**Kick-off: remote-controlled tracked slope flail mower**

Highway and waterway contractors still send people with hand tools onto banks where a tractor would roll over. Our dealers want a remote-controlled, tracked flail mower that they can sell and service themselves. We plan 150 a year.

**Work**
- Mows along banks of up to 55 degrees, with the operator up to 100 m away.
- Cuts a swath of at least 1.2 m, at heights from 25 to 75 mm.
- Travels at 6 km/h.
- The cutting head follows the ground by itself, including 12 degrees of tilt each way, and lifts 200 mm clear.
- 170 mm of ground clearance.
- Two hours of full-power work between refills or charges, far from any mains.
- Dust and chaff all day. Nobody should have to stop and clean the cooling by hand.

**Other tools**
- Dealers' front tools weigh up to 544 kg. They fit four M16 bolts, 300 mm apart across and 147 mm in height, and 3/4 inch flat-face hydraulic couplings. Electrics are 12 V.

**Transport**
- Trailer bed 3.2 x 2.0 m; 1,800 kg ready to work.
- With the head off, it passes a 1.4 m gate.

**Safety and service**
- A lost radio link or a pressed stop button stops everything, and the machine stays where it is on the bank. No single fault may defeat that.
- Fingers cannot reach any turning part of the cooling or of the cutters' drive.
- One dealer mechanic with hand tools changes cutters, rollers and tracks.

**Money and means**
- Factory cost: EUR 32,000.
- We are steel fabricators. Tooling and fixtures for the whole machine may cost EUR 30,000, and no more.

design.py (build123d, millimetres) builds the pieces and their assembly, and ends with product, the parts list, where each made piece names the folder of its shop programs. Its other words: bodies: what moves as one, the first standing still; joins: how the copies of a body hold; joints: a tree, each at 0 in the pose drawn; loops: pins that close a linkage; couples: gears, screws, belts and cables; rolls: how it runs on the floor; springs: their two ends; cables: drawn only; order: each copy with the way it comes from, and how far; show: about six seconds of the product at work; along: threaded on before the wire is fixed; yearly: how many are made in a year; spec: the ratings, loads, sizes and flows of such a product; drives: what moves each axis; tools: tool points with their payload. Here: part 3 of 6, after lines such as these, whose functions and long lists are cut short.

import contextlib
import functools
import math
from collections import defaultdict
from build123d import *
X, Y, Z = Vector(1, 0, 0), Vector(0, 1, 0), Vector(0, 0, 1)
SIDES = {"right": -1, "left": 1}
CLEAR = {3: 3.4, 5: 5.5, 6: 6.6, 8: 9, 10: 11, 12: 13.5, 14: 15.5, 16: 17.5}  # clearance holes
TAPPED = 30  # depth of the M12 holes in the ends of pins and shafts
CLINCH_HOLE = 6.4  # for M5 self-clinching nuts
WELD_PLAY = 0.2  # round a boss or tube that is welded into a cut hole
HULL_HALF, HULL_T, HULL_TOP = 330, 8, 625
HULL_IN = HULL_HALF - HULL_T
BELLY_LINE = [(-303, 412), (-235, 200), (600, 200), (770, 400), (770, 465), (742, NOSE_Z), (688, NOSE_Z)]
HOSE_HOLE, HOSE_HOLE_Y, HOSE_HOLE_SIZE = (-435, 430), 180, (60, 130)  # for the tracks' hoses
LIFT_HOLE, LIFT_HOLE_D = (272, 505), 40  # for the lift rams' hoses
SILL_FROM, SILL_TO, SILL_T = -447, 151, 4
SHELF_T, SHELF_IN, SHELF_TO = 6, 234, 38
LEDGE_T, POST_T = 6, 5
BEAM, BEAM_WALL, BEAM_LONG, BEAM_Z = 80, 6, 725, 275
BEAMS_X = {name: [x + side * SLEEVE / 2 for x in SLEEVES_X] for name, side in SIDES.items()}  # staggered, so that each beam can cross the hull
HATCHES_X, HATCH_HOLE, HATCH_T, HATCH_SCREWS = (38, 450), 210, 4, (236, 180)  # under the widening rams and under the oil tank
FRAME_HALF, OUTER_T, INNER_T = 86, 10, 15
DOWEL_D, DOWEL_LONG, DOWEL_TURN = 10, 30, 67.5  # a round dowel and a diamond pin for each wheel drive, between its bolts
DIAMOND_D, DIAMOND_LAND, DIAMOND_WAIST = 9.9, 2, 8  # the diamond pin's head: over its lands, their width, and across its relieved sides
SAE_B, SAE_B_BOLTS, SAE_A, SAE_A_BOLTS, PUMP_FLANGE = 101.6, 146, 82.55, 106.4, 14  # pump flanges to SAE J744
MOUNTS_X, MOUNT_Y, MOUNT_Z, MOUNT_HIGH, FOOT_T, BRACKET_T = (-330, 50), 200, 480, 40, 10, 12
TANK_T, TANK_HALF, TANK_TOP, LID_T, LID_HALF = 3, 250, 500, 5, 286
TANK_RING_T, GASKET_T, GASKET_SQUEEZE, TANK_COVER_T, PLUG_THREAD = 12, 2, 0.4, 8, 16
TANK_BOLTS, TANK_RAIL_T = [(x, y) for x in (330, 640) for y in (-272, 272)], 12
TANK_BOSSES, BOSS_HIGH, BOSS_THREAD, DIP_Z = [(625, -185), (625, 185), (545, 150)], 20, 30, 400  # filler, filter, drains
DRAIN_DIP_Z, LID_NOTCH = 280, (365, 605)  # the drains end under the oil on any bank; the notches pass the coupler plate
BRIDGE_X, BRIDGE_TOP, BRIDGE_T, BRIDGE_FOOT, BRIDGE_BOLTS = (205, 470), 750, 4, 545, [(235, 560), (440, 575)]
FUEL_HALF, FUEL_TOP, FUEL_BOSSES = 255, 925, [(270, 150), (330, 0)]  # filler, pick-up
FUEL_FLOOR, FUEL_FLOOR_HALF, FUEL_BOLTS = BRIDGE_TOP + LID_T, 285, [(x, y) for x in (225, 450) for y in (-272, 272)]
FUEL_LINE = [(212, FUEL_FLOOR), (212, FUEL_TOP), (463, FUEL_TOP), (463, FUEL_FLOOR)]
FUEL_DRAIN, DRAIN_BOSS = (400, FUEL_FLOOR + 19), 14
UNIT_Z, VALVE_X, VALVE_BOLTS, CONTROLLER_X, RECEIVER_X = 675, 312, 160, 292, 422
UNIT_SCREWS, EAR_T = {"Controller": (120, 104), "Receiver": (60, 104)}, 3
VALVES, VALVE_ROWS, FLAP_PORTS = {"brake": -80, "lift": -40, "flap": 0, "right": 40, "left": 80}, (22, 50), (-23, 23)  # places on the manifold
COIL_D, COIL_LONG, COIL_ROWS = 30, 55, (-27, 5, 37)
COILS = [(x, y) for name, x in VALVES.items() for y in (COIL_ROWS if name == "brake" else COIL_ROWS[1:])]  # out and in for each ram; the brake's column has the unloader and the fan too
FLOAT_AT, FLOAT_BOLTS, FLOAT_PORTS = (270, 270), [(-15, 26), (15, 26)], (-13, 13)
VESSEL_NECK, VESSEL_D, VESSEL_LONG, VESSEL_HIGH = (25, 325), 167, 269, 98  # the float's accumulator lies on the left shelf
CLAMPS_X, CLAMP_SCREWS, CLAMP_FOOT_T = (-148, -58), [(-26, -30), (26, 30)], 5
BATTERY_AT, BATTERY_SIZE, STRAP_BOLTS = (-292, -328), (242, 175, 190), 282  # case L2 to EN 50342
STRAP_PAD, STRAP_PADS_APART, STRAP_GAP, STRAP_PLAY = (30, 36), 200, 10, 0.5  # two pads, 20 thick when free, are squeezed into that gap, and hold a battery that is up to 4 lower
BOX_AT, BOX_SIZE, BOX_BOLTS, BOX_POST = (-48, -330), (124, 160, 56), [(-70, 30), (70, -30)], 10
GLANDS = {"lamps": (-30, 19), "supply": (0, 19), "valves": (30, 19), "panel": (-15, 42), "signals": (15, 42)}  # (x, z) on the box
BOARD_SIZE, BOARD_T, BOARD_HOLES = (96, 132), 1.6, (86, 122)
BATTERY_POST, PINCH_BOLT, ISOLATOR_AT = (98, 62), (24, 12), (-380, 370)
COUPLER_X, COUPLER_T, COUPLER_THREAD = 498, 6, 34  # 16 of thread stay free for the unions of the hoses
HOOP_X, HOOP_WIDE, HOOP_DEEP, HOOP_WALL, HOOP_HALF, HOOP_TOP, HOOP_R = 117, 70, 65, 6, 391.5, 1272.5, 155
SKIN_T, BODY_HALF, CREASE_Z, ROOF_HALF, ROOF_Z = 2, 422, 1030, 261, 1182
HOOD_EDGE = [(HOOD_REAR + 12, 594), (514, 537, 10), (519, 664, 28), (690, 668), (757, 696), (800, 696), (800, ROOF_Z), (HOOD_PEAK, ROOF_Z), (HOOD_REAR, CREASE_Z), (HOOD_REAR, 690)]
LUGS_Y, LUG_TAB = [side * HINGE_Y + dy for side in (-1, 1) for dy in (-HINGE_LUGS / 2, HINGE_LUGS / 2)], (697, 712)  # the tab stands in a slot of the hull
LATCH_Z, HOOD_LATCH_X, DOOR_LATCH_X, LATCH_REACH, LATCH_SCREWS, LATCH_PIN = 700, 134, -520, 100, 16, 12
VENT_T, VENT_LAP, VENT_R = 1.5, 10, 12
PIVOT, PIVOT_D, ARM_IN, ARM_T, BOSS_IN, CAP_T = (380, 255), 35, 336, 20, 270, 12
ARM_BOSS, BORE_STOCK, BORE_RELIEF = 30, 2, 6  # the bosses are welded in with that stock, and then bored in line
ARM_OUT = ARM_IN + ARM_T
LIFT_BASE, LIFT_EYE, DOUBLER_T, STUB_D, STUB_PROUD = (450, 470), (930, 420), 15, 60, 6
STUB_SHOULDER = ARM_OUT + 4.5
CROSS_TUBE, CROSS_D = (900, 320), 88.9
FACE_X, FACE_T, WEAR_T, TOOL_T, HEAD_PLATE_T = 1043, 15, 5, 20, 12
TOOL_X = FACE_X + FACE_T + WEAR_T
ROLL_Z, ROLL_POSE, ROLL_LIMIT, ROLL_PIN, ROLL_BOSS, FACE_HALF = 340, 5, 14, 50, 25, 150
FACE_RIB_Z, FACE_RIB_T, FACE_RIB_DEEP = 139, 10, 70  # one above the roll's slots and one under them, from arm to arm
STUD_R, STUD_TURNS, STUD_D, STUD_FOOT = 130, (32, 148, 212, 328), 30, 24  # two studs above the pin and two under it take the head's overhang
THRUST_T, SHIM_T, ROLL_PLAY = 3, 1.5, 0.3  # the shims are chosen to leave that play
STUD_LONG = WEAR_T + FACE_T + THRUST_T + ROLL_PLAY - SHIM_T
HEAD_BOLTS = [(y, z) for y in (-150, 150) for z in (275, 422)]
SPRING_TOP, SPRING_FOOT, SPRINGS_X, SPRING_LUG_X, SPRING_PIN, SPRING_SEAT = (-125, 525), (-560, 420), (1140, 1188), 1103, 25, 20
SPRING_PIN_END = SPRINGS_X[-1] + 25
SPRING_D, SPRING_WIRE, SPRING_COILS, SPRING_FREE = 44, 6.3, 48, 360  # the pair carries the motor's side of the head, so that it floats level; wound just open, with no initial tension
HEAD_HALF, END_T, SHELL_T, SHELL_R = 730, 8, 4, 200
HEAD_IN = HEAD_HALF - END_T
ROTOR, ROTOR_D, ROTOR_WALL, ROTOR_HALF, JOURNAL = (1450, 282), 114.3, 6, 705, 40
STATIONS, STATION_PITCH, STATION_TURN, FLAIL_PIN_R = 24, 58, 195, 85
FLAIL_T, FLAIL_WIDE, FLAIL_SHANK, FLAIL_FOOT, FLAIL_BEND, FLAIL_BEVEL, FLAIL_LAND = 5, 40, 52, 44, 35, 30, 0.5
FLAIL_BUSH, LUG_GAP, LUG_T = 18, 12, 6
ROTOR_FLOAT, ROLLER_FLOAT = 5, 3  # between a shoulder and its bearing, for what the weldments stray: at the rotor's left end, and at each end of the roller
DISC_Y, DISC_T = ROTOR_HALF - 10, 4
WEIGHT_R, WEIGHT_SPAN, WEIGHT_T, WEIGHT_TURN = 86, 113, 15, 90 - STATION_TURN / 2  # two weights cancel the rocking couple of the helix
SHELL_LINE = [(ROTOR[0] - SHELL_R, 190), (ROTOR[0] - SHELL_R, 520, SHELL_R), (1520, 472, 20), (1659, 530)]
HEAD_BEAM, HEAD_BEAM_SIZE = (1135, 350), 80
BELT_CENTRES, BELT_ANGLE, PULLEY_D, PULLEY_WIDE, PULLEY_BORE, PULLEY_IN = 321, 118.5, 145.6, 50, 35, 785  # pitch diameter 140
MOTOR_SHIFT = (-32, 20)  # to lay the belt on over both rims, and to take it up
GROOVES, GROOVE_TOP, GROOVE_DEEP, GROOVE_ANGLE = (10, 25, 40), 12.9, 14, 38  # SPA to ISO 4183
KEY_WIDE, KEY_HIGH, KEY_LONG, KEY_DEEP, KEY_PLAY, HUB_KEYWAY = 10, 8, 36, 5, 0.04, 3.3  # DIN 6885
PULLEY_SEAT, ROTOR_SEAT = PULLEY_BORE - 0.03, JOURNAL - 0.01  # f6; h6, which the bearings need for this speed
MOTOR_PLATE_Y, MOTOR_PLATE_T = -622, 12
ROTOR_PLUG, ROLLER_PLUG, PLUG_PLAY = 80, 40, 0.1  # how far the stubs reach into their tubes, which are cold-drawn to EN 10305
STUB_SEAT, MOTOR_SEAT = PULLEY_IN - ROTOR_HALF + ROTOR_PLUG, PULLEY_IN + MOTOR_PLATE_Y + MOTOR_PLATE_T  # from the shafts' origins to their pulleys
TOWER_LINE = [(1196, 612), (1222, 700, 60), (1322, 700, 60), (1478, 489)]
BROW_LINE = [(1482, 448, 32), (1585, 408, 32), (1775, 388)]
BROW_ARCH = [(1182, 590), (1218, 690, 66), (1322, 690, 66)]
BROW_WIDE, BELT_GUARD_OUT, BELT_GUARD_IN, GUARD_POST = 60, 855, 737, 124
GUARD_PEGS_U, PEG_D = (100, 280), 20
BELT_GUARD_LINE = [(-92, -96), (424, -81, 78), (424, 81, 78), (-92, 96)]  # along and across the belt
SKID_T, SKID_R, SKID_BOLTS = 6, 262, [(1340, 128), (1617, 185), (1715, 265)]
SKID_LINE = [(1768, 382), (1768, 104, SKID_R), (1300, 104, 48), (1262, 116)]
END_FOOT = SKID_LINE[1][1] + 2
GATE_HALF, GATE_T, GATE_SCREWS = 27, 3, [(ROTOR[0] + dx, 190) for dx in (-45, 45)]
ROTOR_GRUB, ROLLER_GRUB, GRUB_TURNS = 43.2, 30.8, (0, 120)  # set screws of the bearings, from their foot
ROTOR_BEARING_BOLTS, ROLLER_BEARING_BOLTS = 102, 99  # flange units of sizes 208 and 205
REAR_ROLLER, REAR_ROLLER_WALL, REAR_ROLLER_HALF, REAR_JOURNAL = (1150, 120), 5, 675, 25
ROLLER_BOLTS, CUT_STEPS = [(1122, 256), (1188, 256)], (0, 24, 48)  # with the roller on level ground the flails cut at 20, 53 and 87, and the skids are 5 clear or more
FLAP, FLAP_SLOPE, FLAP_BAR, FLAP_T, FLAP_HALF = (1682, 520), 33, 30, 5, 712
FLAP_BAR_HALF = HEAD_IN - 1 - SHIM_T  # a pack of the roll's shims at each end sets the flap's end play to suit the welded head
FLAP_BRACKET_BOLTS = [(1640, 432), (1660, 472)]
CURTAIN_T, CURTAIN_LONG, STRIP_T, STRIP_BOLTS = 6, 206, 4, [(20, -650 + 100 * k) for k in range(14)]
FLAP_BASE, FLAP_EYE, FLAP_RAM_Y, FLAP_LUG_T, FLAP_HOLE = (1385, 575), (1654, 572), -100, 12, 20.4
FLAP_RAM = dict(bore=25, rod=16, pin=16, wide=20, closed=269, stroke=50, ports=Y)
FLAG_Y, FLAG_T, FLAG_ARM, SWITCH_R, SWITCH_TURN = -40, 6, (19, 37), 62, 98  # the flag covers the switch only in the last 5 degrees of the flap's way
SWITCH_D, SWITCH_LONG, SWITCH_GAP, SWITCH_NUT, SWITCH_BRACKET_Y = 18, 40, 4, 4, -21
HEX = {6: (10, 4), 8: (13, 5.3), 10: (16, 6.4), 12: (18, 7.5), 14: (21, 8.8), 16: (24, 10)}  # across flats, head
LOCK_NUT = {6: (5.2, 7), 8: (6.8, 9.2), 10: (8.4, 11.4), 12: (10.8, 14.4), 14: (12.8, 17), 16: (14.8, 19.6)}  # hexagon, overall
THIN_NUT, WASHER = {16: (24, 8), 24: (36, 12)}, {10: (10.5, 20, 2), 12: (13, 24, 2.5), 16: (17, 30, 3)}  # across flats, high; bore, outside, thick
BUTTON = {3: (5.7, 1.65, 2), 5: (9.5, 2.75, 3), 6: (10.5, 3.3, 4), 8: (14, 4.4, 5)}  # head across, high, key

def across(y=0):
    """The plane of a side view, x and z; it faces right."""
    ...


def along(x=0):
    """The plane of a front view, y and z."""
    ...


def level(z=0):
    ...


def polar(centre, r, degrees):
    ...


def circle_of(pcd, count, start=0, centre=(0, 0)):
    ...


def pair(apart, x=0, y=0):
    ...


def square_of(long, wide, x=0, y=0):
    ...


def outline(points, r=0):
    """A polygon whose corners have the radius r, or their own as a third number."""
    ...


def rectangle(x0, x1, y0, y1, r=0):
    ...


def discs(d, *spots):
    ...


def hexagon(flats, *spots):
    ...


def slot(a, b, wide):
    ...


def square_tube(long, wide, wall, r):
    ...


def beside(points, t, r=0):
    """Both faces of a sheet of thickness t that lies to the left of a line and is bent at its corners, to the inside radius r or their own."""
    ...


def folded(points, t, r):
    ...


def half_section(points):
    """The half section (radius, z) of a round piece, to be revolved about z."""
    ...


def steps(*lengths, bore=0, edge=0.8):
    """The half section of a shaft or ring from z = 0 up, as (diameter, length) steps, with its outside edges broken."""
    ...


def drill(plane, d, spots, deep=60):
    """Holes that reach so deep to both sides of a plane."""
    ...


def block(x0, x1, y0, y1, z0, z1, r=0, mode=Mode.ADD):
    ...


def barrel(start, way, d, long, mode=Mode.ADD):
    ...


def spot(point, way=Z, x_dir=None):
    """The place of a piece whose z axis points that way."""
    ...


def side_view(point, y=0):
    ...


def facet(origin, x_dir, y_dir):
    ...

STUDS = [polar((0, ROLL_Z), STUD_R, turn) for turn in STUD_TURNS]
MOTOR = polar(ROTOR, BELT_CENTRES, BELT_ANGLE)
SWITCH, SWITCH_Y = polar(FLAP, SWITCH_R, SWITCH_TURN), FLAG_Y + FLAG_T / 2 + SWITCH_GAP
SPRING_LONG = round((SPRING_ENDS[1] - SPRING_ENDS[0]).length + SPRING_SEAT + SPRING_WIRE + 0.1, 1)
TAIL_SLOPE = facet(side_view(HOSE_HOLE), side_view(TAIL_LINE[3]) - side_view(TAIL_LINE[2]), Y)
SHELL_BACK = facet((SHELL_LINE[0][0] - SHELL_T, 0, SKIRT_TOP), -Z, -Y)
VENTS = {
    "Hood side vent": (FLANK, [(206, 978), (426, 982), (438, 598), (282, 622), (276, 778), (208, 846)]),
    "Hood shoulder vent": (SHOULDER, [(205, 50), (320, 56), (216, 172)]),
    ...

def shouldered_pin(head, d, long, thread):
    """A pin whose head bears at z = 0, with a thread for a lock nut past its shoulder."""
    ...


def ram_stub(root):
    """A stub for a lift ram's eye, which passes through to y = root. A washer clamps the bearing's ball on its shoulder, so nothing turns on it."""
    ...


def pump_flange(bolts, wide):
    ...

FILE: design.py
def make_tank_head(dip=0):
    """A plug with a block for the hoses that are led into a tank, and a dip tube of that length under its thread."""
    with BuildPart() as head:
        revolve(Pos(0, 0, -16) * steps((BOSS_THREAD, 16), (46, 8)))
        block(-20, 20, -24, 24, 8, 52, 4)
        if dip:
            barrel((0, 0, -16), -Z, 22, dip)
        barrel((0, 0, 34), -Z, 18, 50 + dip, Mode.SUBTRACT)
    return head.part


def make_drain_head():
    """Through its dip tube the lift rams draw oil as the floating head drops."""
    return make_tank_head(TANK_TOP + LID_T + BOSS_HIGH - 16 - DRAIN_DIP_Z)


def make_bridge():
    with BuildPart() as bridge:
        extrude(along(BRIDGE_X[0]) * folded([(HULL_IN, BRIDGE_FOOT), (HULL_IN, BRIDGE_TOP), (-HULL_IN, BRIDGE_TOP), (-HULL_IN, BRIDGE_FOOT)], BRIDGE_T, 6), BRIDGE_X[1] - BRIDGE_X[0])
        drill(across(), CLEAR[8], BRIDGE_BOLTS, HULL_HALF)
        extrude(level(BRIDGE_TOP) * rectangle(238, 392, -250, 220, 20), 8, both=True, mode=Mode.SUBTRACT)  # with the fuel tank off, it opens the way to pumps, coils and ports
        drill(level(BRIDGE_TOP), CLEAR[8], FUEL_BOLTS + [(FLOAT_AT[0] + x, FLOAT_AT[1] + y) for x, y in FLOAT_BOLTS], 8)
        extrude(across(-HULL_IN) * rectangle(420, 490, 600, 720, 10), 8, both=True, mode=Mode.SUBTRACT)  # for the hoses to the couplers
        drill(across(-HULL_IN), CLEAR[8], pair(VALVE_BOLTS, VALVE_X, UNIT_Z), 8)
        drill(across(-HULL_IN), 24, [(VALVE_X, UNIT_Z + dz) for dz in FLAP_PORTS], 8)
        drill(across(HULL_IN), CLINCH_HOLE, square_of(*UNIT_SCREWS["Controller"], CONTROLLER_X, UNIT_Z) + square_of(*UNIT_SCREWS["Receiver"], RECEIVER_X, UNIT_Z), 8)
    return bridge.part


def make_fuel_tank_floor():
    with BuildPart() as floor:
        extrude(rectangle(BRIDGE_X[0] + 1, BRIDGE_X[1] - 1, -FUEL_FLOOR_HALF, FUEL_FLOOR_HALF, 6), LID_T)
        drill(level(), CLEAR[8], FUEL_BOLTS)
    return floor.part


def make_fuel_tank():
    with BuildPart() as tank:
        extrude(across() * folded(FUEL_LINE[::-1], TANK_T, 5), FUEL_HALF - TANK_T, both=True)
        drill(level(FUEL_TOP), 34, FUEL_BOSSES, 8)
    return tank.part


def make_fuel_tank_end():
    with BuildPart() as end:
        extrude(across() * outline(beside(FUEL_LINE[::-1], TANK_T, 5)[0]), TANK_T / 2, both=True)
        drill(across(), PLUG_THREAD + 2, [FUEL_DRAIN])
    return end.part


def make_drain_boss():
    with BuildPart() as boss:
        revolve(steps((28, DRAIN_BOSS), bore=PLUG_THREAD))
    return boss.part


def make_valve_block():
    """A manifold that lies on z = 0. Each ram has a three-position valve, lock valves and a flow regulator; the unloader spills the gear pump's oil while none moves."""
    with BuildPart() as valves:
        block(-105, 105, -45, 55, 0, 70, 3)
        extrude(level(70) * discs(COIL_D, *((-x, y) for x, y in COILS)), COIL_LONG)
        for name, x in VALVES.items():
            for y, z in zip(FLAP_PORTS, VALVE_ROWS):
                barrel(*(((x, y, 0), -Z) if name == "flap" else ((-x, -45, z), -Y)), 18, 12)
        drill(level(), 8, pair(VALVE_BOLTS), 18)
    return valves.part


def make_float_module():
    """It hangs under z = 0, teed into the lift rams' lines past their lock valves. Its valve opens their rod sides to the accumulator and their other sides to the tank.

    The rams carry the whole head at 54 bar, times the cosine of the slope; the controller sets 70% of that, from 38 bar on the level to 22 across 55 degrees.
    A hollow of 100 under the roller adds 4 bar, and the lift's last 280 add 13, so the roller never leaves the ground."""
    with BuildPart() as module:
        block(-30, 30, -44, 44, -76, 0, 3)
        barrel((-30, 0, -38), -X, 18, 12)  # to the accumulator
        barrel((-12, -44, -34), -Y, COIL_D, COIL_LONG)
        barrel((16, -44, -60), -Y, 22, COIL_LONG)  # pressure sensor
        for y in FLOAT_PORTS:
            barrel((0, y, -76), -Z, 18, 12)
        drill(level(), 8, FLOAT_BOLTS, 16)
    return module.part


def make_accumulator_clamp():
    """A band on a foot, drawn shut by the bolt at its top."""
    r = VESSEL_D / 2
    with BuildPart() as clamp:
        extrude(rectangle(-35, 35, -42, 42, 6) - discs(CLEAR[6], *CLAMP_SCREWS), CLAMP_FOOT_T)
        block(-15, 15, -42, 42, 0, 40)
        extrude(along() * discs(VESSEL_D + 4, (0, VESSEL_HIGH)), 15, both=True)
        block(-12, 12, -14, 14, VESSEL_HIGH + r - 2, VESSEL_HIGH + r + 18)
        extrude(along() * (discs(VESSEL_D, (0, VESSEL_HIGH)) + rectangle(-5, 5, VESSEL_HIGH, 2 * VESSEL_D)), 16, both=True, mode=Mode.SUBTRACT)
        barrel((0, -20, VESSEL_HIGH + r + 10), Y, 8, 46)
    return clamp.part


def unit_ears(name):
    long, high = UNIT_SCREWS[name]
    return outline(square_of(long + 14, high + 14), 6) - discs(CLEAR[5], *square_of(long, high))


def make_controller():
    with BuildPart() as controller:
        extrude(unit_ears("Controller"), EAR_T)
        block(-75, 75, -45, 45, 0, 34, 8)
        for x in range(-60, 61, 15):
            block(x - 2, x + 2, -37, 37, 34, 40)
        block(-40, 40, 45, 66, 6, 30, 3)  # keyed socket
    return controller.part


def make_receiver():
    with BuildPart() as receiver:
        extrude(unit_ears("Receiver"), EAR_T)
        block(-45, 45, -45, 45, 0, 42, 8)
        barrel((0, 45, 20), Y, 20, 19)
    return receiver.part


def make_battery():
    long, wide, high = BATTERY_SIZE
    with BuildPart() as battery:
        block(-long / 2, long / 2, -wide / 2, wide / 2, 0, high, 6)
        for side in (-1, 1):
            block(*sorted((side * 75, side * 130)), 35, 95, high - 22, high, mode=Mode.SUBTRACT)
            barrel((side * BATTERY_POST[0], BATTERY_POST[1], high - 22), Z, 18, 18)
    return battery.part


def make_post_fuse():
    """A covered fuse holder that is clamped on the battery's plus post."""
    with BuildPart() as holder:
        extrude(discs(32) + rectangle(0, 32, -7, 7) - discs(18) - rectangle(0, 32, -1.5, 1.5), 24)
        block(-55, 20, -20, 20, 24, 48, 5)
        drill(across(), CLEAR[6], [PINCH_BOLT], 7)
    return holder.part

def make_battery_strap():
    long, _, high = BATTERY_SIZE
    half = [(STRAP_BOLTS / 2 + 12, 0), (long / 2 + STRAP_PLAY, 0), (long / 2 + STRAP_PLAY, high + STRAP_GAP)]
    with BuildPart() as strap:
        extrude(across() * folded([*((-x, z) for x, z in half), *half[::-1]], SKIN_T, 2), 18, both=True)
        drill(level(), CLEAR[6], pair(STRAP_BOLTS), 5)
    return strap.part


def make_battery_pad():
    """As it lies squeezed, pressing on the battery."""
    with BuildPart() as pad:
        extrude(outline(square_of(*STRAP_PAD)), STRAP_GAP + 0.5)
    return pad.part


def make_battery_stop():
    with BuildPart() as stop:
        extrude(across() * rectangle(-70, 70, 0, 20), SILL_T / 2, both=True)
    return stop.part


def make_isolator():
    with BuildPart() as isolator:
        block(-42, 42, -25, 25, 0, 5, 8)
        barrel((0, 0, 0), Z, 46, 48)
        block(-30, 30, -6, 6, 48, 70, 4)
        drill(level(), CLEAR[6], pair(64), 6)
    return isolator.part


def make_relay_box():
    long, wide, high = BOX_SIZE
    with BuildPart() as box:
        block(-long / 2, long / 2, -wide / 2, wide / 2, 0, high, 5)
        block(-long / 2 - 16, long / 2 + 16, -45, 45, 0, 3, 5)  # its screws lie outside the seal
        block(3 - long / 2, long / 2 - 3, 3 - wide / 2, wide / 2 - 3, 3, high, 3, Mode.SUBTRACT)
        extrude(discs(8, *square_of(*BOARD_HOLES)), BOX_POST)
        extrude(discs(10, *square_of(long - 13, wide - 13)), high)
        drill(level(BOX_POST), 3, square_of(*BOARD_HOLES), 7)
        drill(level(high), 3, square_of(long - 13, wide - 13), 10)
        drill(level(), CLEAR[5], BOX_BOLTS, 4)
        drill(across(wide / 2), 16, GLANDS.values(), 4)
    return box.part


def make_relay_box_lid():
    long, wide, _ = BOX_SIZE
    with BuildPart() as lid:
        block(-long / 2, long / 2, -wide / 2, wide / 2, 0, 3, 5)
        drill(level(), CLEAR[3], square_of(long - 13, wide - 13))
    return lid.part


def make_relay_board():
    with BuildPart() as board:
        extrude(outline(square_of(*BOARD_SIZE)), BOARD_T)
        drill(level(), 3.2, square_of(*BOARD_HOLES))
    return board.part


def make_coupler(d, thread, long):
    """A flat-face quick coupling, plugged, with its hose's ferrule."""
    with BuildPart() as coupler:
        revolve(Pos(0, 0, -COUPLER_THREAD) * steps((thread, COUPLER_THREAD), (0.8 * d, 22), (d, 0.3 * long), (0.86 * d, 0.12 * long), (0.68 * d, 0.2 * long), (0.84 * d, 0.38 * long - 22), edge=1))
        extrude(hexagon(0.9 * d), 12)
        extrude(level(22 + 0.44 * long) * hexagon(0.86 * d), 14)
    return coupler.part


def make_head_socket():
    """A sealed, keyed socket for a bulkhead, with the plug of the head's lead screwed on."""
    with BuildPart() as socket:
        revolve(Pos(0, 0, -18) * steps((16, 18), (12, 10), (18, 14), (14, 26)))
        extrude(hexagon(20), 4)
    return socket.part


# Lift frame and tool plate


def make_lift_arm():
    """The rated load across a bank of 55 degrees bends it sideways by 4 mm, at 120 MPa."""
    low, high, knee = ROLL_Z - FACE_HALF, ROLL_Z + FACE_HALF, FACE_X - FACE_RIB_DEEP - 15
    front = [(knee - 80, 232, 60), (knee, low, 30), (FACE_X, low, 0), (FACE_X, high, 0), (knee, high, 30)]
    line = [(PIVOT[0] - 50, PIVOT[1] - 46, 40), *front, (LIFT_EYE[0] - 42, LIFT_EYE[1] + 52, 36), (864, 376, 25), (PIVOT[0] - 50, PIVOT[1] + 46, 40)]
    with BuildPart() as arm:
        extrude(across() * outline(line), ARM_T / 2, both=True)
        drill(across(), 60 + WELD_PLAY, [PIVOT])
        drill(across(), STUB_D + WELD_PLAY, [LIFT_EYE])
    return arm.part


def make_arm_boss(stock=0):
    with BuildPart() as boss:
        revolve(steps((60, ARM_BOSS), bore=PIVOT_D + 4 - stock))
    return boss.part


def make_bush(bore, outside, long):
    with BuildPart() as bush:
        extrude(discs(outside) - discs(bore), long)
    return bush.part


def make_pivot_pin():
    long = HULL_HALF + ARM_BOSS + 1.5 - BOSS_IN
    with BuildPart() as pin:
        revolve(Pos(0, 0, -long) * steps((PIVOT_D - 0.1, long), (50, 6), bore=CLEAR[12]))
    return pin.part


def make_end_washer():
    with BuildPart() as washer:
        extrude(discs(65) - discs(CLEAR[12]), 5)
    return washer.part


def make_arm_stub():
    return ram_stub(ARM_IN)


def make_cross_tube():
    with BuildPart() as tube:
        extrude(discs(CROSS_D) - discs(CROSS_D - 10), ARM_IN, both=True)
    return tube.part


def spring_ear(eye, root):
    y, z = eye
    return outline([(y - 40, root), (y + 40, root), (y + 20, z + 26, 18), (y - 20, z + 26, 18)]) - discs(SPRING_PIN + WELD_PLAY, eye)


def make_spring_lug():
    with BuildPart() as lug:
        extrude(along(SPRING_LUG_X) * spring_ear(SPRING_FOOT, HEAD_BEAM[1] + HEAD_BEAM_SIZE / 2), HEAD_PLATE_T)
    return lug.part


def make_spring_pin(root):
    """It reaches forward from x = root, with a groove for each spring's hook; a washer on its end keeps them on."""
    groove, lengths, last = SPRING_WIRE + 1, [], root
    for x in SPRINGS_X:
        lengths += [(SPRING_PIN, x - groove / 2 - last), (SPRING_SEAT, groove)]
        last = x + groove / 2
    with BuildPart() as pin:
        revolve(steps(*lengths, (SPRING_PIN, SPRING_PIN_END - last), edge=0.5))
        drill(level(SPRING_PIN_END - root), 12, [(0, 0)], TAPPED)
    return pin.part


def make_balance_spring():
    r, hook = (SPRING_D - SPRING_WIRE) / 2, SPRING_PIN + 1
    with BuildPart() as spring:
        extrude(level(hook) * (discs(SPRING_D) - discs(SPRING_D - 2 * SPRING_WIRE)), SPRING_LONG - 2 * hook)
        for z, way in ((r, Y), (SPRING_LONG - r, -Y)):
            revolve(level(z) * discs(SPRING_WIRE - 0.1, (r, 0)), Axis((0, 0, z), way), 250)
        block(-SPRING_D, SPRING_D, -SPRING_D, SPRING_D, 0, SPRING_LONG, mode=Mode.INTERSECT)  # the length counts to the middle of the hooks' wire
    return spring.part


def make_lift_face():
    with BuildPart() as face:
        extrude(along(FACE_X) * rectangle(-ARM_OUT - 8, ARM_OUT + 8, ROLL_Z - FACE_HALF, ROLL_Z + FACE_HALF, 8), FACE_T)
        extrude(along(FACE_X) * spring_ear(SPRING_TOP, ROLL_Z + FACE_HALF), FACE_T)
        drill(along(FACE_X), 80 + WELD_PLAY, [(0, ROLL_Z)])
        for turn in STUD_TURNS:  # the ends of these slots stop the roll
            with BuildSketch(along(FACE_X)):
                SlotArc(Edge.make_three_point_arc(*(polar((0, ROLL_Z), STUD_R, turn + k * (ROLL_LIMIT - 0.1)) for k in (-1, 0, 1))), STUD_D + 1)
            extrude(amount=FACE_T, mode=Mode.SUBTRACT)
    return face.part


def make_face_rib():
    """Two make a channel of the lift face: the drives' 16 kN against one end of the head give 180 MPa at the slots."""
    with BuildPart() as rib:
        extrude(rectangle(FACE_X - FACE_RIB_DEEP, FACE_X, -ARM_IN, ARM_IN), FACE_RIB_T / 2, both=True)
    return rib.part


def make_roll_boss(stock=0):
    with BuildPart() as boss:
        revolve(steps((80, ROLL_BOSS), bore=ROLL_PIN + 5 - stock))
    return boss.part


def make_tool_plate():
    with BuildPart() as plate:
        extrude(along(TOOL_X) * outline([(-275, 290), (-190, 245), (190, 245), (275, 290), (275, 400), (190, 450), (-190, 450), (-275, 400)], 20), TOOL_T)
        drill(along(TOOL_X), ROLL_PIN + WELD_PLAY, [(0, ROLL_Z)])
        drill(along(TOOL_X), STUD_FOOT + WELD_PLAY, STUDS)
        drill(along(TOOL_X), 16, HEAD_BOLTS)
    return plate.part


def make_wear_plate():
    with BuildPart() as plate:
        extrude(along(TOOL_X - WEAR_T) * rectangle(-215, 215, ROLL_Z - 95, ROLL_Z + 95, 50), WEAR_T)
        drill(along(TOOL_X), ROLL_PIN + 12, [(0, ROLL_Z)])
        drill(along(TOOL_X), STUD_D + 0.5, STUDS)
    return plate.part


def make_roll_pin():
    """It is loose enough in its short bush to carry the head's weight alone, and none of its overhang."""
    with BuildPart() as pin:
        revolve(steps((ROLL_PIN - 0.2, ROLL_BOSS + WEAR_T + TOOL_T - 5)))
    return pin.part


def make_roll_stud():
    """Its shoulder seats on the tool plate."""
    with BuildPart() as stud:
        revolve(steps((STUD_D, STUD_LONG), (STUD_FOOT, TOOL_T - 5)))
        drill(level(), 12, [(0, 0)], TAPPED)
    return stud.part


def make_thrust_washer():
    with BuildPart() as washer:
        extrude(discs(65) - discs(STUD_D + 0.5), THRUST_T)
    return washer.part


# Flail head


def end_plate(top):
    """The outline of an end plate under that top line; the rotor comes in from below, through a slot."""
    front = [(1520, 482), (1662, 541), (1706, 543), (1709, 505), (1655, 408), (1766, 386, 0), (1766, END_FOOT, SKID_R - 2)]
    gate = [(ROTOR[0] + GATE_HALF, END_FOOT), *((ROTOR[0] + k * GATE_HALF, ROTOR[1] + 28, 26) for k in (1, -1)), (ROTOR[0] - GATE_HALF, END_FOOT)]
    return across() * outline([(1250, END_FOOT), (1228, 232), (1085, 232), (1085, 402), *top, *front, *gate], 4)


def end_plate_holes():
    drill(across(), CLEAR[14], square_of(ROTOR_BEARING_BOLTS, ROTOR_BEARING_BOLTS, *ROTOR))
    drill(across(), CLEAR[12], ROLLER_BOLTS)
    drill(across(), CLEAR[10], SKID_BOLTS)
    drill(across(), 8, FLAP_BRACKET_BOLTS + GATE_SCREWS)
    drill(across(), FLAP_HOLE, [FLAP])


def make_right_end_plate():
    with BuildPart() as plate:
        extrude(end_plate([(1172, 575, 40), *beside(TOWER_LINE, SHELL_T)[1][1:-1], (1484, 488)]), END_T / 2, both=True)
        end_plate_holes()
        extrude(across() * slot(*(polar(MOTOR, k, BELT_ANGLE) for k in MOTOR_SHIFT), 88), END_T, both=True, mode=Mode.SUBTRACT)
    return plate.part


def make_left_end_plate():
    with BuildPart() as plate:
        extrude(end_plate([(1240, 410, 40), (1345, 496, 150), (1470, 492, 40)]), END_T / 2, both=True)
        end_plate_holes()
    return plate.part


def make_gate_cover():
    with BuildPart() as cover:
        extrude(across() * rectangle(ROTOR[0] - 62, ROTOR[0] + 62, END_FOOT + 2, 215, 6), GATE_T / 2, both=True)
        drill(across(), CLEAR[8], GATE_SCREWS)
    return cover.part


def make_shell():
    with BuildPart() as shell:
        extrude(across() * folded(SHELL_LINE, SHELL_T, 20), HEAD_IN, both=True)
        drill(SHELL_BACK, 5, STRIP_BOLTS, 8)
    return shell.part


def over_shell(points, r=0):
    """A sketch less the head's shell, what lies under that, and its beam."""
    outside = beside(SHELL_LINE, SHELL_T, 20)[1]
    return outline(points, r) - outline([*outside, (1700, outside[-1][1]), (1700, outside[0][1])]) - outline(square_of(HEAD_BEAM_SIZE, HEAD_BEAM_SIZE, *HEAD_BEAM))


def make_head_beam():
    with BuildPart() as beam:
        extrude(across() * square_tube(HEAD_BEAM_SIZE, HEAD_BEAM_SIZE, 4, 8), HEAD_IN, both=True)
    return beam.part


def make_head_plate():
    with BuildPart() as plate:
        extrude(along(TOOL_X + TOOL_T) * rectangle(-200, 200, 250, 447, 20), HEAD_PLATE_T)
        drill(along(TOOL_X + TOOL_T), CLEAR[16], HEAD_BOLTS)
    return plate.part


def make_shell_rib():
    with BuildPart() as rib:
        extrude(across() * over_shell([(1110, 325), (1110, 405, 10), (1380, 508, 150), (1545, 558, 150), (1652, 556, 10), (1652, 325)]), 3, both=True)
    return rib.part


def make_motor_plate():
    with BuildPart() as plate:
        extrude(across() * over_shell([(1110, 325), (1110, 420, 20), *TOWER_LINE[:-1], (1478, 489), (1478, 325)]), MOTOR_PLATE_T / 2, both=True)
        extrude(across() * slot(*(polar(MOTOR, k, BELT_ANGLE) for k in MOTOR_SHIFT), 88), MOTOR_PLATE_T, both=True, mode=Mode.SUBTRACT)
        drill(across(), 12, circle_of(SAE_B_BOLTS, 2, BELT_ANGLE + 90, MOTOR))
    return plate.part


def make_motor_cover():
    with BuildPart() as cover:
        extrude(across(-HEAD_IN) * folded(TOWER_LINE, SHELL_T, 60), HEAD_IN + MOTOR_PLATE_Y + MOTOR_PLATE_T, dir=Y)
        slope = facet(side_view(TOWER_LINE[-1]), side_view(TOWER_LINE[-2]) - side_view(TOWER_LINE[-1]), Y)
        extrude(slope * outline([(18, -705), (52, -690), (18, -650)], 6), 8, both=True, mode=Mode.SUBTRACT)  # lifting hole
    return cover.part


def make_right_brow():
    with BuildPart() as brow:
        extrude(across() * folded(BROW_ARCH + BROW_LINE, SHELL_T, 32), BROW_WIDE / 2, both=True)
    return brow.part


def make_left_brow():
    with BuildPart() as brow:
        extrude(across() * folded(BROW_LINE, SHELL_T, 32), BROW_WIDE / 2, both=True)
    return brow.part


def make_ram_lug():
    with BuildPart() as lug:
        x, z = FLAP_BASE
        extrude(across() * over_shell([(x - 55, 430), (x - 22, z + 22, 20), (x + 22, z + 22, 20), (x + 70, 430)]), FLAP_LUG_T / 2, both=True)
        drill(across(), FLAP_RAM["pin"], [FLAP_BASE])
    return lug.part


def make_switch_bracket():
    x, z = SWITCH
    with BuildPart() as bracket:
        extrude(across() * over_shell([(x - 90, 480), (x - 18, z + 20, 18), (x + 20, z + 20, 18), (x + 20, z - 16, 12), (x - 20, z - 40, 6), (x - 20, 480)]), FLAG_T / 2, both=True)
        drill(across(), SWITCH_D + 0.5, [SWITCH])
    return bracket.part


def make_flap_switch():
    """From its sensing face, with the angled plug of its lead screwed on."""
    with BuildPart() as switch:
        revolve(steps((SWITCH_D, SWITCH_LONG), (14, 14)))
        barrel((0, 0, SWITCH_LONG + 7), -X, 11, 30)
    return switch.part


def make_switch_nut():
    with BuildPart() as nut:
        extrude(hexagon(24) - discs(SWITCH_D), SWITCH_NUT)
    return nut.part


def make_skid_plate():
    with BuildPart() as plate:
        extrude(across() * outline([*beside(SKID_LINE, SKID_T)[0], (1262, 148), (1470, 143, 60), (1595, 200, 60), (1590, 300, 60), (1665, 382)]), SKID_T / 2, both=True)
        drill(across(), CLEAR[10], SKID_BOLTS)
        drill(across(), 46, [(1682, 317)])
    return plate.part


def make_skid_runner():
    with BuildPart() as runner:
        extrude(across() * folded(SKID_LINE, SKID_T, SKID_R), BROW_WIDE / 2, both=True)
    return runner.part


def make_rotor_tube():
    with BuildPart() as tube:
        extrude(discs(ROTOR_D) - discs(ROTOR_D - 2 * ROTOR_WALL), ROTOR_HALF, both=True)
    return tube.part


def make_rotor_disc():
    with BuildPart() as disc:
        extrude(discs(146) - discs(ROTOR_D + WELD_PLAY), DISC_T)
    return disc.part


def make_balance_weight():
    sector = outline([(0, 0), *(polar((0, 0), 2 * WEIGHT_R, k * WEIGHT_SPAN / 2) for k in (-1, 0, 1))])
    with BuildPart() as weight:
        extrude((discs(2 * WEIGHT_R) - discs(ROTOR_D)) & sector, WEIGHT_T)
    return weight.part


def rotor_stub(stock):
    """Steps from the plug in the tube to the far side of the bearing; stock is what is left for grinding."""
    return (ROTOR_D - 2 * ROTOR_WALL - PLUG_PLAY + stock, ROTOR_PLUG + 6), (50, HEAD_HALF + 2 - ROTOR_HALF - 6), (ROTOR_SEAT + stock, PULLEY_IN - HEAD_HALF - 2)


def idle_stub(stock):
    plug, (neck, neck_long), (seat, seat_long) = rotor_stub(stock)
    return plug, (neck, neck_long - ROTOR_FLOAT), (seat, seat_long + 2)


def make_idle_stub(stock=0):
    """Its shoulder stands clear of the bearing: only the drive stub's places the rotor."""
    with BuildPart() as stub:
        revolve(steps(*idle_stub(stock)))
    return stub.part


def cut_keyway(middle):
    extrude(along(PULLEY_BORE / 2 - KEY_DEEP) * slot((0, middle - (KEY_LONG - KEY_WIDE) / 2), (0, middle + (KEY_LONG - KEY_WIDE) / 2), KEY_WIDE), KEY_HIGH, mode=Mode.SUBTRACT)


def make_drive_stub(stock=0):
    with BuildPart() as stub:
        revolve(steps(*rotor_stub(stock), (PULLEY_SEAT + stock, PULLEY_WIDE - 1)))
        cut_keyway(STUB_SEAT + PULLEY_WIDE / 2)
        drill(level(STUB_SEAT + PULLEY_WIDE - 1), 12, [(0, 0)], TAPPED)
    return stub.part


def make_key():
    with BuildPart() as key:
        extrude(along(PULLEY_BORE / 2 - KEY_DEEP) * slot((0, (KEY_WIDE - KEY_LONG) / 2), (0, (KEY_LONG - KEY_WIDE) / 2), KEY_WIDE), KEY_HIGH)
    return key.part


def make_flail_lug():
    with BuildPart() as lug:
        extrude(outline([(40, -28), (FLAIL_PIN_R + 18, -15, 14), (FLAIL_PIN_R + 18, 15, 14), (40, 28)]) - discs(ROTOR_D), LUG_T / 2, both=True)
        drill(level(), 12.4, [(FLAIL_PIN_R, 0)])
    return lug.part


def make_flail_bush():
    """Case-hardened to 58 HRC, so that the blades, which are changed, wear before it; the bolt clamps it between its lugs."""
    with BuildPart() as bush:
        revolve(Pos(0, 0, -LUG_GAP / 2) * steps((FLAIL_BUSH, LUG_GAP - 0.1), bore=12.3, edge=0.3))
    return bush.part


def flail_blank():
    """One blade of a Y flail: its foot lies flat along x, and the shank slopes down behind it"""
    rear = polar((0, 0), FLAIL_SHANK + FLAIL_WIDE / 2 - 2, 180 + FLAIL_BEND)
    with BuildPart() as flail:
        extrude(across() * folded([rear, (0, 0), (FLAIL_FOOT, 0)], FLAIL_T, 13), FLAIL_WIDE / 2, both=True)
        shank = Plane(FLAIL_EYE)
        drill(shank, FLAIL_BUSH + 0.6, [(0, 0)], 8)
        extrude(shank * (rectangle(-30, 0, -30, 30) - outline([(2 - FLAIL_WIDE / 2, -FLAIL_WIDE / 2, 16), (5, -FLAIL_WIDE / 2), (5, FLAIL_WIDE / 2), (2 - FLAIL_WIDE / 2, FLAIL_WIDE / 2, 16)])), 8, both=True, mode=Mode.SUBTRACT)
    return flail.part


def make_flail():
    with BuildPart() as flail:
        add(flail_blank())
        for side in SIDES.values():  # both edges cut, as the rotor runs either way
            run = FLAIL_T / math.tan(math.radians(FLAIL_BEVEL))
            edge = side * FLAIL_WIDE / 2
            extrude(along(-20) * outline([(edge, FLAIL_LAND), (edge - side * run, FLAIL_LAND + FLAIL_T), (edge, FLAIL_LAND + FLAIL_T)]), FLAIL_FOOT + 25, mode=Mode.SUBTRACT)
    return flail.part


FLAIL_EYE = Rot(0, -FLAIL_BEND, 0) * Pos(-FLAIL_SHANK, 0, 0)


def groove_half(deep):
    return GROOVE_TOP / 2 - deep * math.tan(math.radians(GROOVE_ANGLE / 2))


def make_pulley(stock=0):
    r, bore, rim = PULLEY_D / 2, (PULLEY_BORE - stock) / 2, []
    for z in GROOVES:
        rim += [(r, z - groove_half(0)), (r - GROOVE_DEEP, z - groove_half(GROOVE_DEEP)), (r - GROOVE_DEEP, z + groove_half(GROOVE_DEEP)), (r, z + groove_half(0))]
    with BuildPart() as pulley:
        revolve(half_section([(bore, 0), (r - 0.8, 0), (r, 0.8), *rim, (r, PULLEY_WIDE - 0.8), (r - 0.8, PULLEY_WIDE), (bore, PULLEY_WIDE)]))
        block(0, PULLEY_BORE / 2 + HUB_KEYWAY, -(KEY_WIDE + KEY_PLAY) / 2, (KEY_WIDE + KEY_PLAY) / 2, 0, PULLEY_WIDE, mode=Mode.SUBTRACT)
    return pulley.part


def make_belt():
    r, ribs = PULLEY_D / 2, []
    for z in GROOVES:
        ribs += [(r + 0.5, z - groove_half(0)), (r, z - groove_half(0)), (r - 10, z - groove_half(10)), (r - 10, z + groove_half(10)), (r, z + groove_half(0)), (r + 0.5, z + groove_half(0))]
    section = Plane.YZ * outline([(r + 2.5, ribs[0][1]), *ribs[1:-1], (r + 2.5, ribs[-1][1])])
    with BuildPart() as belt:
        for place in (Location(), Pos(BELT_CENTRES, 0) * Rot(0, 0, 180)):
            revolve(place * section, Axis(place.position, Z), 180)
            extrude(place * section, BELT_CENTRES, dir=Plane(place).x_dir)
    return belt.part


def make_flail_motor():
    """A piston motor with a long nose for the belt's pull; z points outward from its flange."""
    with BuildPart() as motor:
        extrude(rectangle(-72, 72, -92, 92, 22), -14)
        barrel((0, 0, 0), Z, 82, MOTOR_SEAT - 6)
        block(-56, 56, -52, 52, -125, -14, 22)
        block(-66, 66, -58, 58, -178, -125, 14)
        for x in (-28, 28):
            barrel((x, 0, -178), -Z, 30, 12)
        barrel((56, 0, -45), X, 18, 14)  # case drain
        barrel((66, 0, -152), X, 34, 22)  # relief valve
        extrude(level(-178) * hexagon(14, *square_of(100, 84)), -8)  # the end cover's screws
        for side in SIDES.values():
            extrude(across(side * 58) * hexagon(22, (0, -152)), 7, both=True)  # plugs
        for y in (-SAE_B_BOLTS / 2, SAE_B_BOLTS / 2):  # slots tighten the belt
            extrude(slot(*((-shift, y) for shift in MOTOR_SHIFT), CLEAR[12]), -14, mode=Mode.SUBTRACT)
        barrel((0, 0, -60), Z, JOURNAL + 0.1, 300, Mode.SUBTRACT)
    return motor.part


def make_motor_shaft():
    with BuildPart() as shaft:
        revolve(Pos(0, 0, -59) * steps((JOURNAL, MOTOR_SEAT + 59), (PULLEY_SEAT, PULLEY_WIDE - 1)))
        cut_keyway(MOTOR_SEAT + PULLEY_WIDE / 2)
        drill(level(MOTOR_SEAT + PULLEY_WIDE - 1), 12, [(0, 0)], TAPPED)
    return shaft.part


def make_rotor_bearing_housing():
    with BuildPart() as housing:
        extrude(rectangle(-65, 65, -65, 65, 14), 16)
        revolve(half_section([(0, 16), (50, 16), (46, 36), (0, 36)]))
        barrel((0, 46, 27), Y, 7, 12)  # grease nipple
        drill(level(), 52, [(0, 0)])
        drill(level(36), 80, [(0, 0)], 4)
        drill(level(), 16, square_of(ROTOR_BEARING_BOLTS, ROTOR_BEARING_BOLTS))
    return housing.part


def make_bearing_cap():
    with BuildPart() as cap:
        revolve(half_section([(38, 32), (40, 32), (40, 60, 8), (0, 60), (0, 58), (38, 58, 6)]))
    return cap.part


def make_rotor_bearing_ring():
    with BuildPart() as ring:
        revolve(Pos(0, 0, 2) * steps((51.8, 49.2), bore=JOURNAL, edge=0.6))
        for turn in GRUB_TURNS:
            drill(Plane(Rot(0, 0, turn) * Location(along(25))), 8, [(0, ROTOR_GRUB)], 10)
    return ring.part


def make_roller_bearing_housing():
    with BuildPart() as housing:
        extrude(pump_flange(ROLLER_BEARING_BOLTS, 60), 14)
        revolve(half_section([(0, 14), (33, 14), (31, 27), (0, 27)]))
        barrel((0, 30, 21), Y, 7, 12)  # grease nipple
        drill(level(), 34, [(0, 0)])
        drill(level(), 16, pair(ROLLER_BEARING_BOLTS))
    return housing.part


def make_roller_bearing_ring():
    with BuildPart() as ring:
        revolve(Pos(0, 0, 1.9) * steps((33.7, 34.1), bore=REAR_JOURNAL, edge=0.6))
        for turn in GRUB_TURNS:
            drill(Plane(Rot(0, 0, turn) * Location(along(15))), 6, [(0, ROLLER_GRUB)], 6)
    return ring.part


def make_roller_tube():
    with BuildPart() as tube:
        extrude(discs(ROTOR_D) - discs(ROTOR_D - 2 * REAR_ROLLER_WALL), REAR_ROLLER_HALF, both=True)
    return tube.part


def make_roller_stub():
    with BuildPart() as stub:
        revolve(steps((ROTOR_D - 2 * REAR_ROLLER_WALL - PLUG_PLAY, ROLLER_PLUG + 5), (32, HEAD_HALF - 36 - ROLLER_FLOAT - REAR_ROLLER_HALF - 5), (REAR_JOURNAL - 0.02, 34)))
    return stub.part


def make_roller_arm():
    x, z = REAR_ROLLER
    with BuildPart() as arm:
        extrude(across() * outline([(x - 68, z - 52, 40), (x + 68, z - 52, 40), (x + 68, 328), (x - 50, 328), (x - 68, z + 50, 60)], 12), END_T / 2, both=True)
        drill(across(), CLEAR[14], pair(ROLLER_BEARING_BOLTS, x, z))
        drill(across(), CLEAR[12], [(x, z + step) for x, z in ROLLER_BOLTS for step in CUT_STEPS])
    return arm.part


def make_scraper_bracket():
    with BuildPart() as bracket:
        extrude(across() * outline([(1058, 169), (1210, 169), (1210, 326), (1104, 326), (1100, 254), (1058, 214)], 10), SKID_T / 2, both=True)
        drill(across(), CLEAR[12], [(x, z + step) for x, z in ROLLER_BOLTS for step in CUT_STEPS])  # it is set with the roller
    return bracket.part


def make_scraper():
    with BuildPart() as scraper:
        extrude(across() * folded([(1066, 210), (1066, 180), (1078, 152)], 4, 20), HEAD_HALF + END_T, both=True)
    return scraper.part


def make_belt_guard_wall():
    with BuildPart() as wall:
        extrude(folded(BELT_GUARD_LINE[::-1], SKIN_T, 78), BELT_GUARD_OUT - SKIN_T - BELT_GUARD_IN)
    return wall.part


def make_belt_guard_end():
    u, half = BELT_GUARD_LINE[-1]
    with BuildPart() as end:
        extrude(along(u) * rectangle(0.1 - half, half - 0.1, 0, BELT_GUARD_OUT - SKIN_T - BELT_GUARD_IN), SKIN_T)
    return end.part


def make_belt_guard_face():
    with BuildPart() as face:
        extrude(outline(beside(BELT_GUARD_LINE[::-1], SKIN_T, 78)[1]), SKIN_T)
        drill(level(), CLEAR[10], [(GUARD_POST, 0)])
    return face.part


def make_guard_post():
    long = BELT_GUARD_OUT - SKIN_T - HEAD_HALF
    with BuildPart() as post:
        revolve(steps((20, long)))
        drill(level(long), 10, [(0, 0)], TAPPED)
    return post.part


def make_guard_peg():
    """The guard's wall seats on its collar, and cannot turn past it."""
    with BuildPart() as peg:
        revolve(steps((PEG_D + 10, BELT_GUARD_IN - HEAD_HALF), (PEG_D, 25)))
    return peg.part


def guard_pegs():
    (u0, v0), (u1, v1, _) = BELT_GUARD_LINE[:2]
    return [(u, side * (v0 + (v1 - v0) * (u - u0) / (u1 - u0) + PEG_D / 2 + 0.5)) for u in GUARD_PEGS_U for side in (-1, 1)]


# The flap's pieces are drawn about its hinge, with x along the curtain

FLAP_PLACE = Pos(side_view(FLAP)) * Rot(0, FLAP_SLOPE, 0)
FLAP_LEVER = polar((0, 0), math.dist(FLAP, FLAP_EYE), math.degrees(math.atan2(FLAP_EYE[1] - FLAP[1], FLAP_EYE[0] - FLAP[0])) + FLAP_SLOPE)
FLAP_LINE = [(0, FLAP_BAR / 2), (78, FLAP_BAR / 2), (125, -52)]


def make_flap_bar():
    with BuildPart() as bar:
        extrude(discs(FLAP_BAR), FLAP_BAR_HALF, both=True)
        for side in SIDES.values():
            drill(level(side * FLAP_BAR_HALF), 12, [(0, 0)], TAPPED)
    return bar.part


def make_flap():
    with BuildPart() as flap:
        extrude(across() * folded(FLAP_LINE, FLAP_T, 10), FLAP_HALF, both=True)
        drill(level(FLAP_BAR / 2), 5, STRIP_BOLTS, 8)
    return flap.part


def make_flap_side():
    with BuildPart() as side:
        extrude(across() * outline([(-21, 20, 20), (80, 20, 15), (130, -58, 8), (52, -104, 8), (-21, -11, 20)]), SKID_T / 2, both=True)
        drill(across(), FLAP_BAR + 0.5, [(0, 0)])
    return side.part


def make_flap_lever():
    with BuildPart() as lever:
        root = slot((0, 0), FLAP_LEVER, 25) + discs(34, FLAP_LEVER) - discs(FLAP_BAR)
        extrude(across() * root, FLAP_LUG_T / 2, both=True)
        drill(across(), FLAP_RAM["pin"], [FLAP_LEVER])
    return lever.part


def make_flap_flag():
    low, high = FLAG_ARM
    with BuildPart() as flag:
        extrude(across() * (outline([(2, 0), (2, high, 10), (-SWITCH_R - 6, high, 3), (-SWITCH_R - 6, low, 3), (-14, low, 3), (-14, 0)]) - discs(FLAP_BAR)), FLAG_T / 2, both=True)
    return flag.part


def make_curtain(long):
    with BuildPart() as curtain:
        extrude(rectangle(4, 4 + long, 4 - HEAD_IN, HEAD_IN - 4, 2), CURTAIN_T)
        drill(level(), CLEAR[5], STRIP_BOLTS)
    return curtain.part


def make_clamp_strip():
    with BuildPart() as strip:
        extrude(rectangle(4, 36, 4 - HEAD_IN, HEAD_IN - 4, 2), STRIP_T)
        drill(level(), CLEAR[5], STRIP_BOLTS)
    return strip.part


def make_flap_bracket():
    with BuildPart() as bracket:
        extrude(across() * outline([(1606, 416), (1662, 410), (1714, 510, 15), (1704, 546, 12), (1668, 544)], 5), SKID_T / 2, both=True)
        drill(across(), FLAP_HOLE, [FLAP])
        drill(across(), CLEAR[8], FLAP_BRACKET_BOLTS)
    return bracket.part


def make_flap_pivot():
    with BuildPart() as pivot:
        revolve(steps((20, END_T + SKID_T + 1.5), (30, 4), bore=12.5, edge=0.5))
    return pivot.part


def make_flap_ram_pin():
    with BuildPart() as pin:
        revolve(shouldered_pin(25, FLAP_RAM["pin"] - 0.2, FLAP_RAM["wide"] + 1 + 2 * FLAP_LUG_T, 12))
    return pin.part


# Standard parts


def make_bolt(d, long):
    flats, high = HEX[d]
    with BuildPart() as bolt:
        extrude(hexagon(flats), high)
        barrel((0, 0, 0), -Z, d, long)
    return bolt.part


def make_screw(d, long):
    head, high, key = BUTTON[d]
    with BuildPart() as screw:
        revolve(half_section([(0, -long), (d / 2, -long), (d / 2, 0), (head / 2, 0), (head / 2, 0.2 * high), (0.4 * head, 0.65 * high), (0.22 * head, high), (0, high)]))
        extrude(level(high) * hexagon(key), -0.6 * high, mode=Mode.SUBTRACT)
    return screw.part


def make_set_screw(d, long):
    with BuildPart() as screw:
        barrel((0, 0, 0), -Z, d, long)
        extrude(hexagon(d / 2), -long / 2, mode=Mode.SUBTRACT)
    return screw.part


def make_lock_nut(d):
    flats, (high, overall) = HEX[d][0], LOCK_NUT[d]
    with BuildPart() as nut:
        extrude(hexagon(flats), high)
        revolve(half_section([(0, high), (0.47 * flats, high), (0.4 * flats, overall), (0, overall)]))
        drill(level(), d, [(0, 0)])
    return nut.part


def make_bulkhead_nut(d):
    flats, high = THIN_NUT[d]
    with BuildPart() as nut:
        extrude(hexagon(flats) - discs(d), high)
    return nut.part


def make_washer(d):
    return make_bush(*WASHER[d])


def make_dowel():
    with BuildPart() as dowel:
        revolve(steps((DOWEL_D, DOWEL_LONG), edge=1))
    return dowel.part


def make_diamond_pin():
    """Its head is relieved along x, toward the round dowel; its two lands bear the drive's torque."""
    flank = [(DIAMOND_LAND / 2, DOWEL_D / 2), (DIAMOND_WAIST / 2, 0), (DIAMOND_LAND / 2, -DOWEL_D / 2)]
    with BuildPart() as pin:
        revolve(steps((DIAMOND_D, INNER_T), (DOWEL_D, DOWEL_LONG - INNER_T), edge=1))
        extrude(discs(2 * DOWEL_D) - outline([*flank, *((-x, -y) for x, y in flank)]), INNER_T, mode=Mode.SUBTRACT)
    return pin.part


def make_clinch_nut():
    with BuildPart() as nut:
        revolve(Pos(0, 0, -0.9) * steps((CLINCH_HOLE, 0.9), (8.7, 2), bore=5, edge=0))
    return nut.part


def make_weld_nut():
    with BuildPart() as nut:
        extrude(outline(square_of(14, 14)) - discs(8), 6.5)
    return nut.part


def make_cable_gland():
    with BuildPart() as gland:
        revolve(half_section([(5, -8), (8, -8), (8, 0), (7.6, 0), (7.6, 5.5), (10.6, 5.5), (10.6, 19), (10.05, 20.1), (7.6, 25), (5, 25)]))
        extrude(hexagon(19) - discs(10), 3.5)
    return gland.part


# Layout: where each copy lies, which body carries it, what it is joined to, and how it gets there

AT, BODIES, JOINS, ORDER = defaultdict(list), defaultdict(list), [], []
JOINTS, LOOPS, COUPLES, DRIVES, SPRINGS = [], [], [], [], []
BENCH = [ORDER]
HERE = Location()
FLIP = Rot(180, 0, 0)  # turns a piece over

ABOUT = {-1: Rot(0, 0, 180), 1: HERE}  # from the left side to either side


def step(names, path):
    """The next step of assembly; path holds the moves that take the copies out again."""
    moves = [path] if isinstance(path, Vector) else path
    BENCH[-1].append({"put": list(names), **({"path": [[round(v, 4) for v in move] for move in moves]} if moves else {})})


def fit(piece, body, places, path=None, along_with=False, **joins):
    """Adds copies of a piece; along_with puts them in one step with the part of their unit that came last."""
    names = []
    for place in places if isinstance(places, list) else [places]:
        AT[piece].append(place)
        names.append(f"{piece}-{len(AT[piece])}")
    BODIES[body] += names
    JOINS.extend([name, other, kind] for kind, other in joins.items() for name in names)
    if along_with:
        BENCH[-1][-1]["put"] += names
    else:
        step(names, path)
    return names[0]


def fasten(piece, body, plane, spots=((0, 0),), clear=50, then=()):
    """Screws or nuts that bear on a plane; they come the last stretch along its normal."""
    plane = Plane(plane) if isinstance(plane, Location) else plane
    return fit(piece, body, [Location(plane) * Pos(*at) for at in spots], [plane.z_dir * clear, *then])


def washered(bolt, body, place, spots=((0, 0),), **way):
    """Bolts with a washer under the head, for slots and wide holes."""
    d = int(bolt.split("M")[1].split("x")[0])
    fasten(f"Washer M{d}", body, place, spots, **way)
    fasten(bolt, body, place * Pos(0, 0, WASHER[d][2]), spots, **way)


@contextlib.contextmanager
def aside(name, path=None):
    """What is fitted within is built aside as a group, and then put in."""
    BENCH.append([])
    yield
    ORDER.append({"group": name, "steps": BENCH.pop()})
    step([f"@{name}"], path)


def joint(name, kind, on, place, axis, span=None, **more):
    """A hinge or slide that moves the body of its name; axis is in the frame of place."""
    at, way = place.position, (place * Pos(axis)).position - place.position
    JOINTS.append({"name": name, "type": kind, "on": on, "moves": name, "at": list(at), "axis": list(way), **({"range": list(span)} if span else {}), **more})


def drive(name, by, rated, peak, speed, brake=False):
    DRIVES.append({"joint": name, "by": by, "rated": rated, "peak": peak, "speed": speed, "brake": brake})


def facing(point, y, way=None):
    """A place in the side view whose z axis points outward, or that way along y, and whose y axis points up."""
    way = way or math.copysign(1, y)
    return spot(side_view(point, y), Y * way, X * -way)


def sideways(piece, body, points, y, way=None, frame=HERE, clear=60, then=()):
    """Screws or nuts at points of the side view."""
    places = [frame * facing(point, y, way) for point in points]
    return fit(piece, body, places, [Plane(places[0]).z_dir * clear, *then])


def mirrored(plane):
    """Where a flat piece of the right side lies on the left."""
    origin, x_dir, y_dir = (Vector(v.X, -v.Y, v.Z) for v in (plane.origin, plane.x_dir, plane.y_dir))
    return facet(origin, x_dir, y_dir)


def fit_vents(body, side, cover, *names, reach=600, then=()):
    for name in names:
        plane = VENTS[name][0].offset(-VENT_T / 2)
        fit(name, body, Location(mirrored(plane) if side > 0 else plane), [(mirrored(plane).z_dir if side > 0 else -plane.z_dir) * reach, *then], glue=cover)


def clinch(body, sheet, points, y):
    """Self-clinching nuts in the inner face of a sheet."""
    inward = -math.copysign(1, y)
    fit("Clinch nut", body, [facing(point, y, inward) for point in points], Y * inward * 60, press=sheet)


def lay_hull():
    with aside("hull weldment"):
        belly = fit("Belly", "hull", HERE)
        walls = {side: fit("Hull side", "hull", Pos(0, side * (HULL_HALF - HULL_T / 2), 0), Y * side * 100, weld=belly) for side in SIDES.values()}
        spans = [fit("Tail floor", "hull", HERE, X * -600)]
        spans += [fit("Sleeve", "hull", Pos(x, 0, BEAM_Z), Y * 700) for x in sorted((*BEAMS_X["right"], *BEAMS_X["left"]))]
        JOINS.extend([span, wall, "weld"] for span in spans for wall in walls.values())
        for name, side in SIDES.items():
            wall, out, turn = walls[side], Y * side * 200, ABOUT[side]
            boss = fit("Pivot boss", "hull", facing(PIVOT, side * BOSS_IN), out, weld=wall)
            fit("Boss cap", "hull", facing(PIVOT, side * BOSS_IN, -side), out * -0.3, weld=boss)
            doubler = fit("Ram doubler", "hull", Pos(side_view(LIFT_BASE, side * (HULL_IN - DOUBLER_T / 2))), out * -0.3, weld=wall)
            JOINS.append([fit("Hull stub", "hull", facing(LIFT_BASE, side * STUB_SHOULDER), out, weld=wall), doubler, "weld"])
            fit("Engine bracket", "hull", [Pos(x, 0, 0) * turn for x in MOUNTS_X], Z * 300, weld=wall)
            fit("Tank rail", "hull", [Pos(x, 0, TANK_TOP) * turn for x, _ in TANK_BOLTS[::2]], Z * 300, weld=wall)
            sill = fit("Sill", "hull", Pos((SILL_FROM + SILL_TO) / 2, 0, 0) * turn, out, weld=wall)
            fit("Sill end", "hull", [Pos(x, 0, 0) * turn for x in (SILL_FROM - SILL_T / 2, SILL_TO + SILL_T / 2)], out, weld=sill)
            shelf_plate = fit(f"{name.title()} shelf", "hull", Pos(0, 0, HULL_TOP), Z * 200, weld=wall)
            seat = fit("Hoop seat", "hull", Pos(HOOP_X, side * HOOP_HALF, HULL_TOP) * turn, Z * 200, weld=wall)
            JOINS.extend([plate, sill, "weld"] for plate in (shelf_plate, seat))
            fit("Latch post", "hull", Pos(DOOR_LATCH_X, 0, 0) * turn, out, weld=wall)
            edge = facet(side_view(HOOD_EDGE[0], side * HULL_HALF), side_view(HOOD_EDGE[1]) - side_view(HOOD_EDGE[0]), Y * side)
            fit("Hood ledge", "hull", Location(edge.offset(-side * LEDGE_T / 2)), out, weld=wall)
        reach = (BATTERY_SIZE[1] + SILL_T + 1) / 2
        fit("Battery stop", "hull", [Pos(BATTERY_AT[0], BATTERY_AT[1] + dy, HULL_TOP + SHELF_T) for dy in (-reach, reach)], Z * 100, weld="Right shelf-1")  # welded on the side away from the battery
        fit("Coupler plate", "hull", HERE, Z * 200, weld=walls[-1])
        lug = fit("Hood lug", "hull", [Pos(0, y, 0) for y in LUGS_Y], Z * 300, weld=belly)
        panel = fit("Nose panel", "hull", HERE, X * 200, weld=lug)
        JOINS.append([panel, "Hood lug-4", "weld"])
    for side, wall in walls.items():
        fit("Side grommet", "hull", facing(LIFT_HOLE, side * HULL_HALF), Y * side * 50, snap=wall)
        fit("Tail grommet", "hull", Location(TAIL_SLOPE) * Pos(0, side * HOSE_HOLE_Y) * FLIP, TAIL_SLOPE.z_dir * -100, snap=spans[0])
    for x in HATCHES_X:
        under = spot((x, 0, BELLY_LINE[1][1]), -Z)
        fit("Belly hatch", "hull", under, Z * -50)
        fasten("Screw M8x10", "hull", under * Pos(0, 0, HATCH_T), square_of(*HATCH_SCREWS[::-1]))
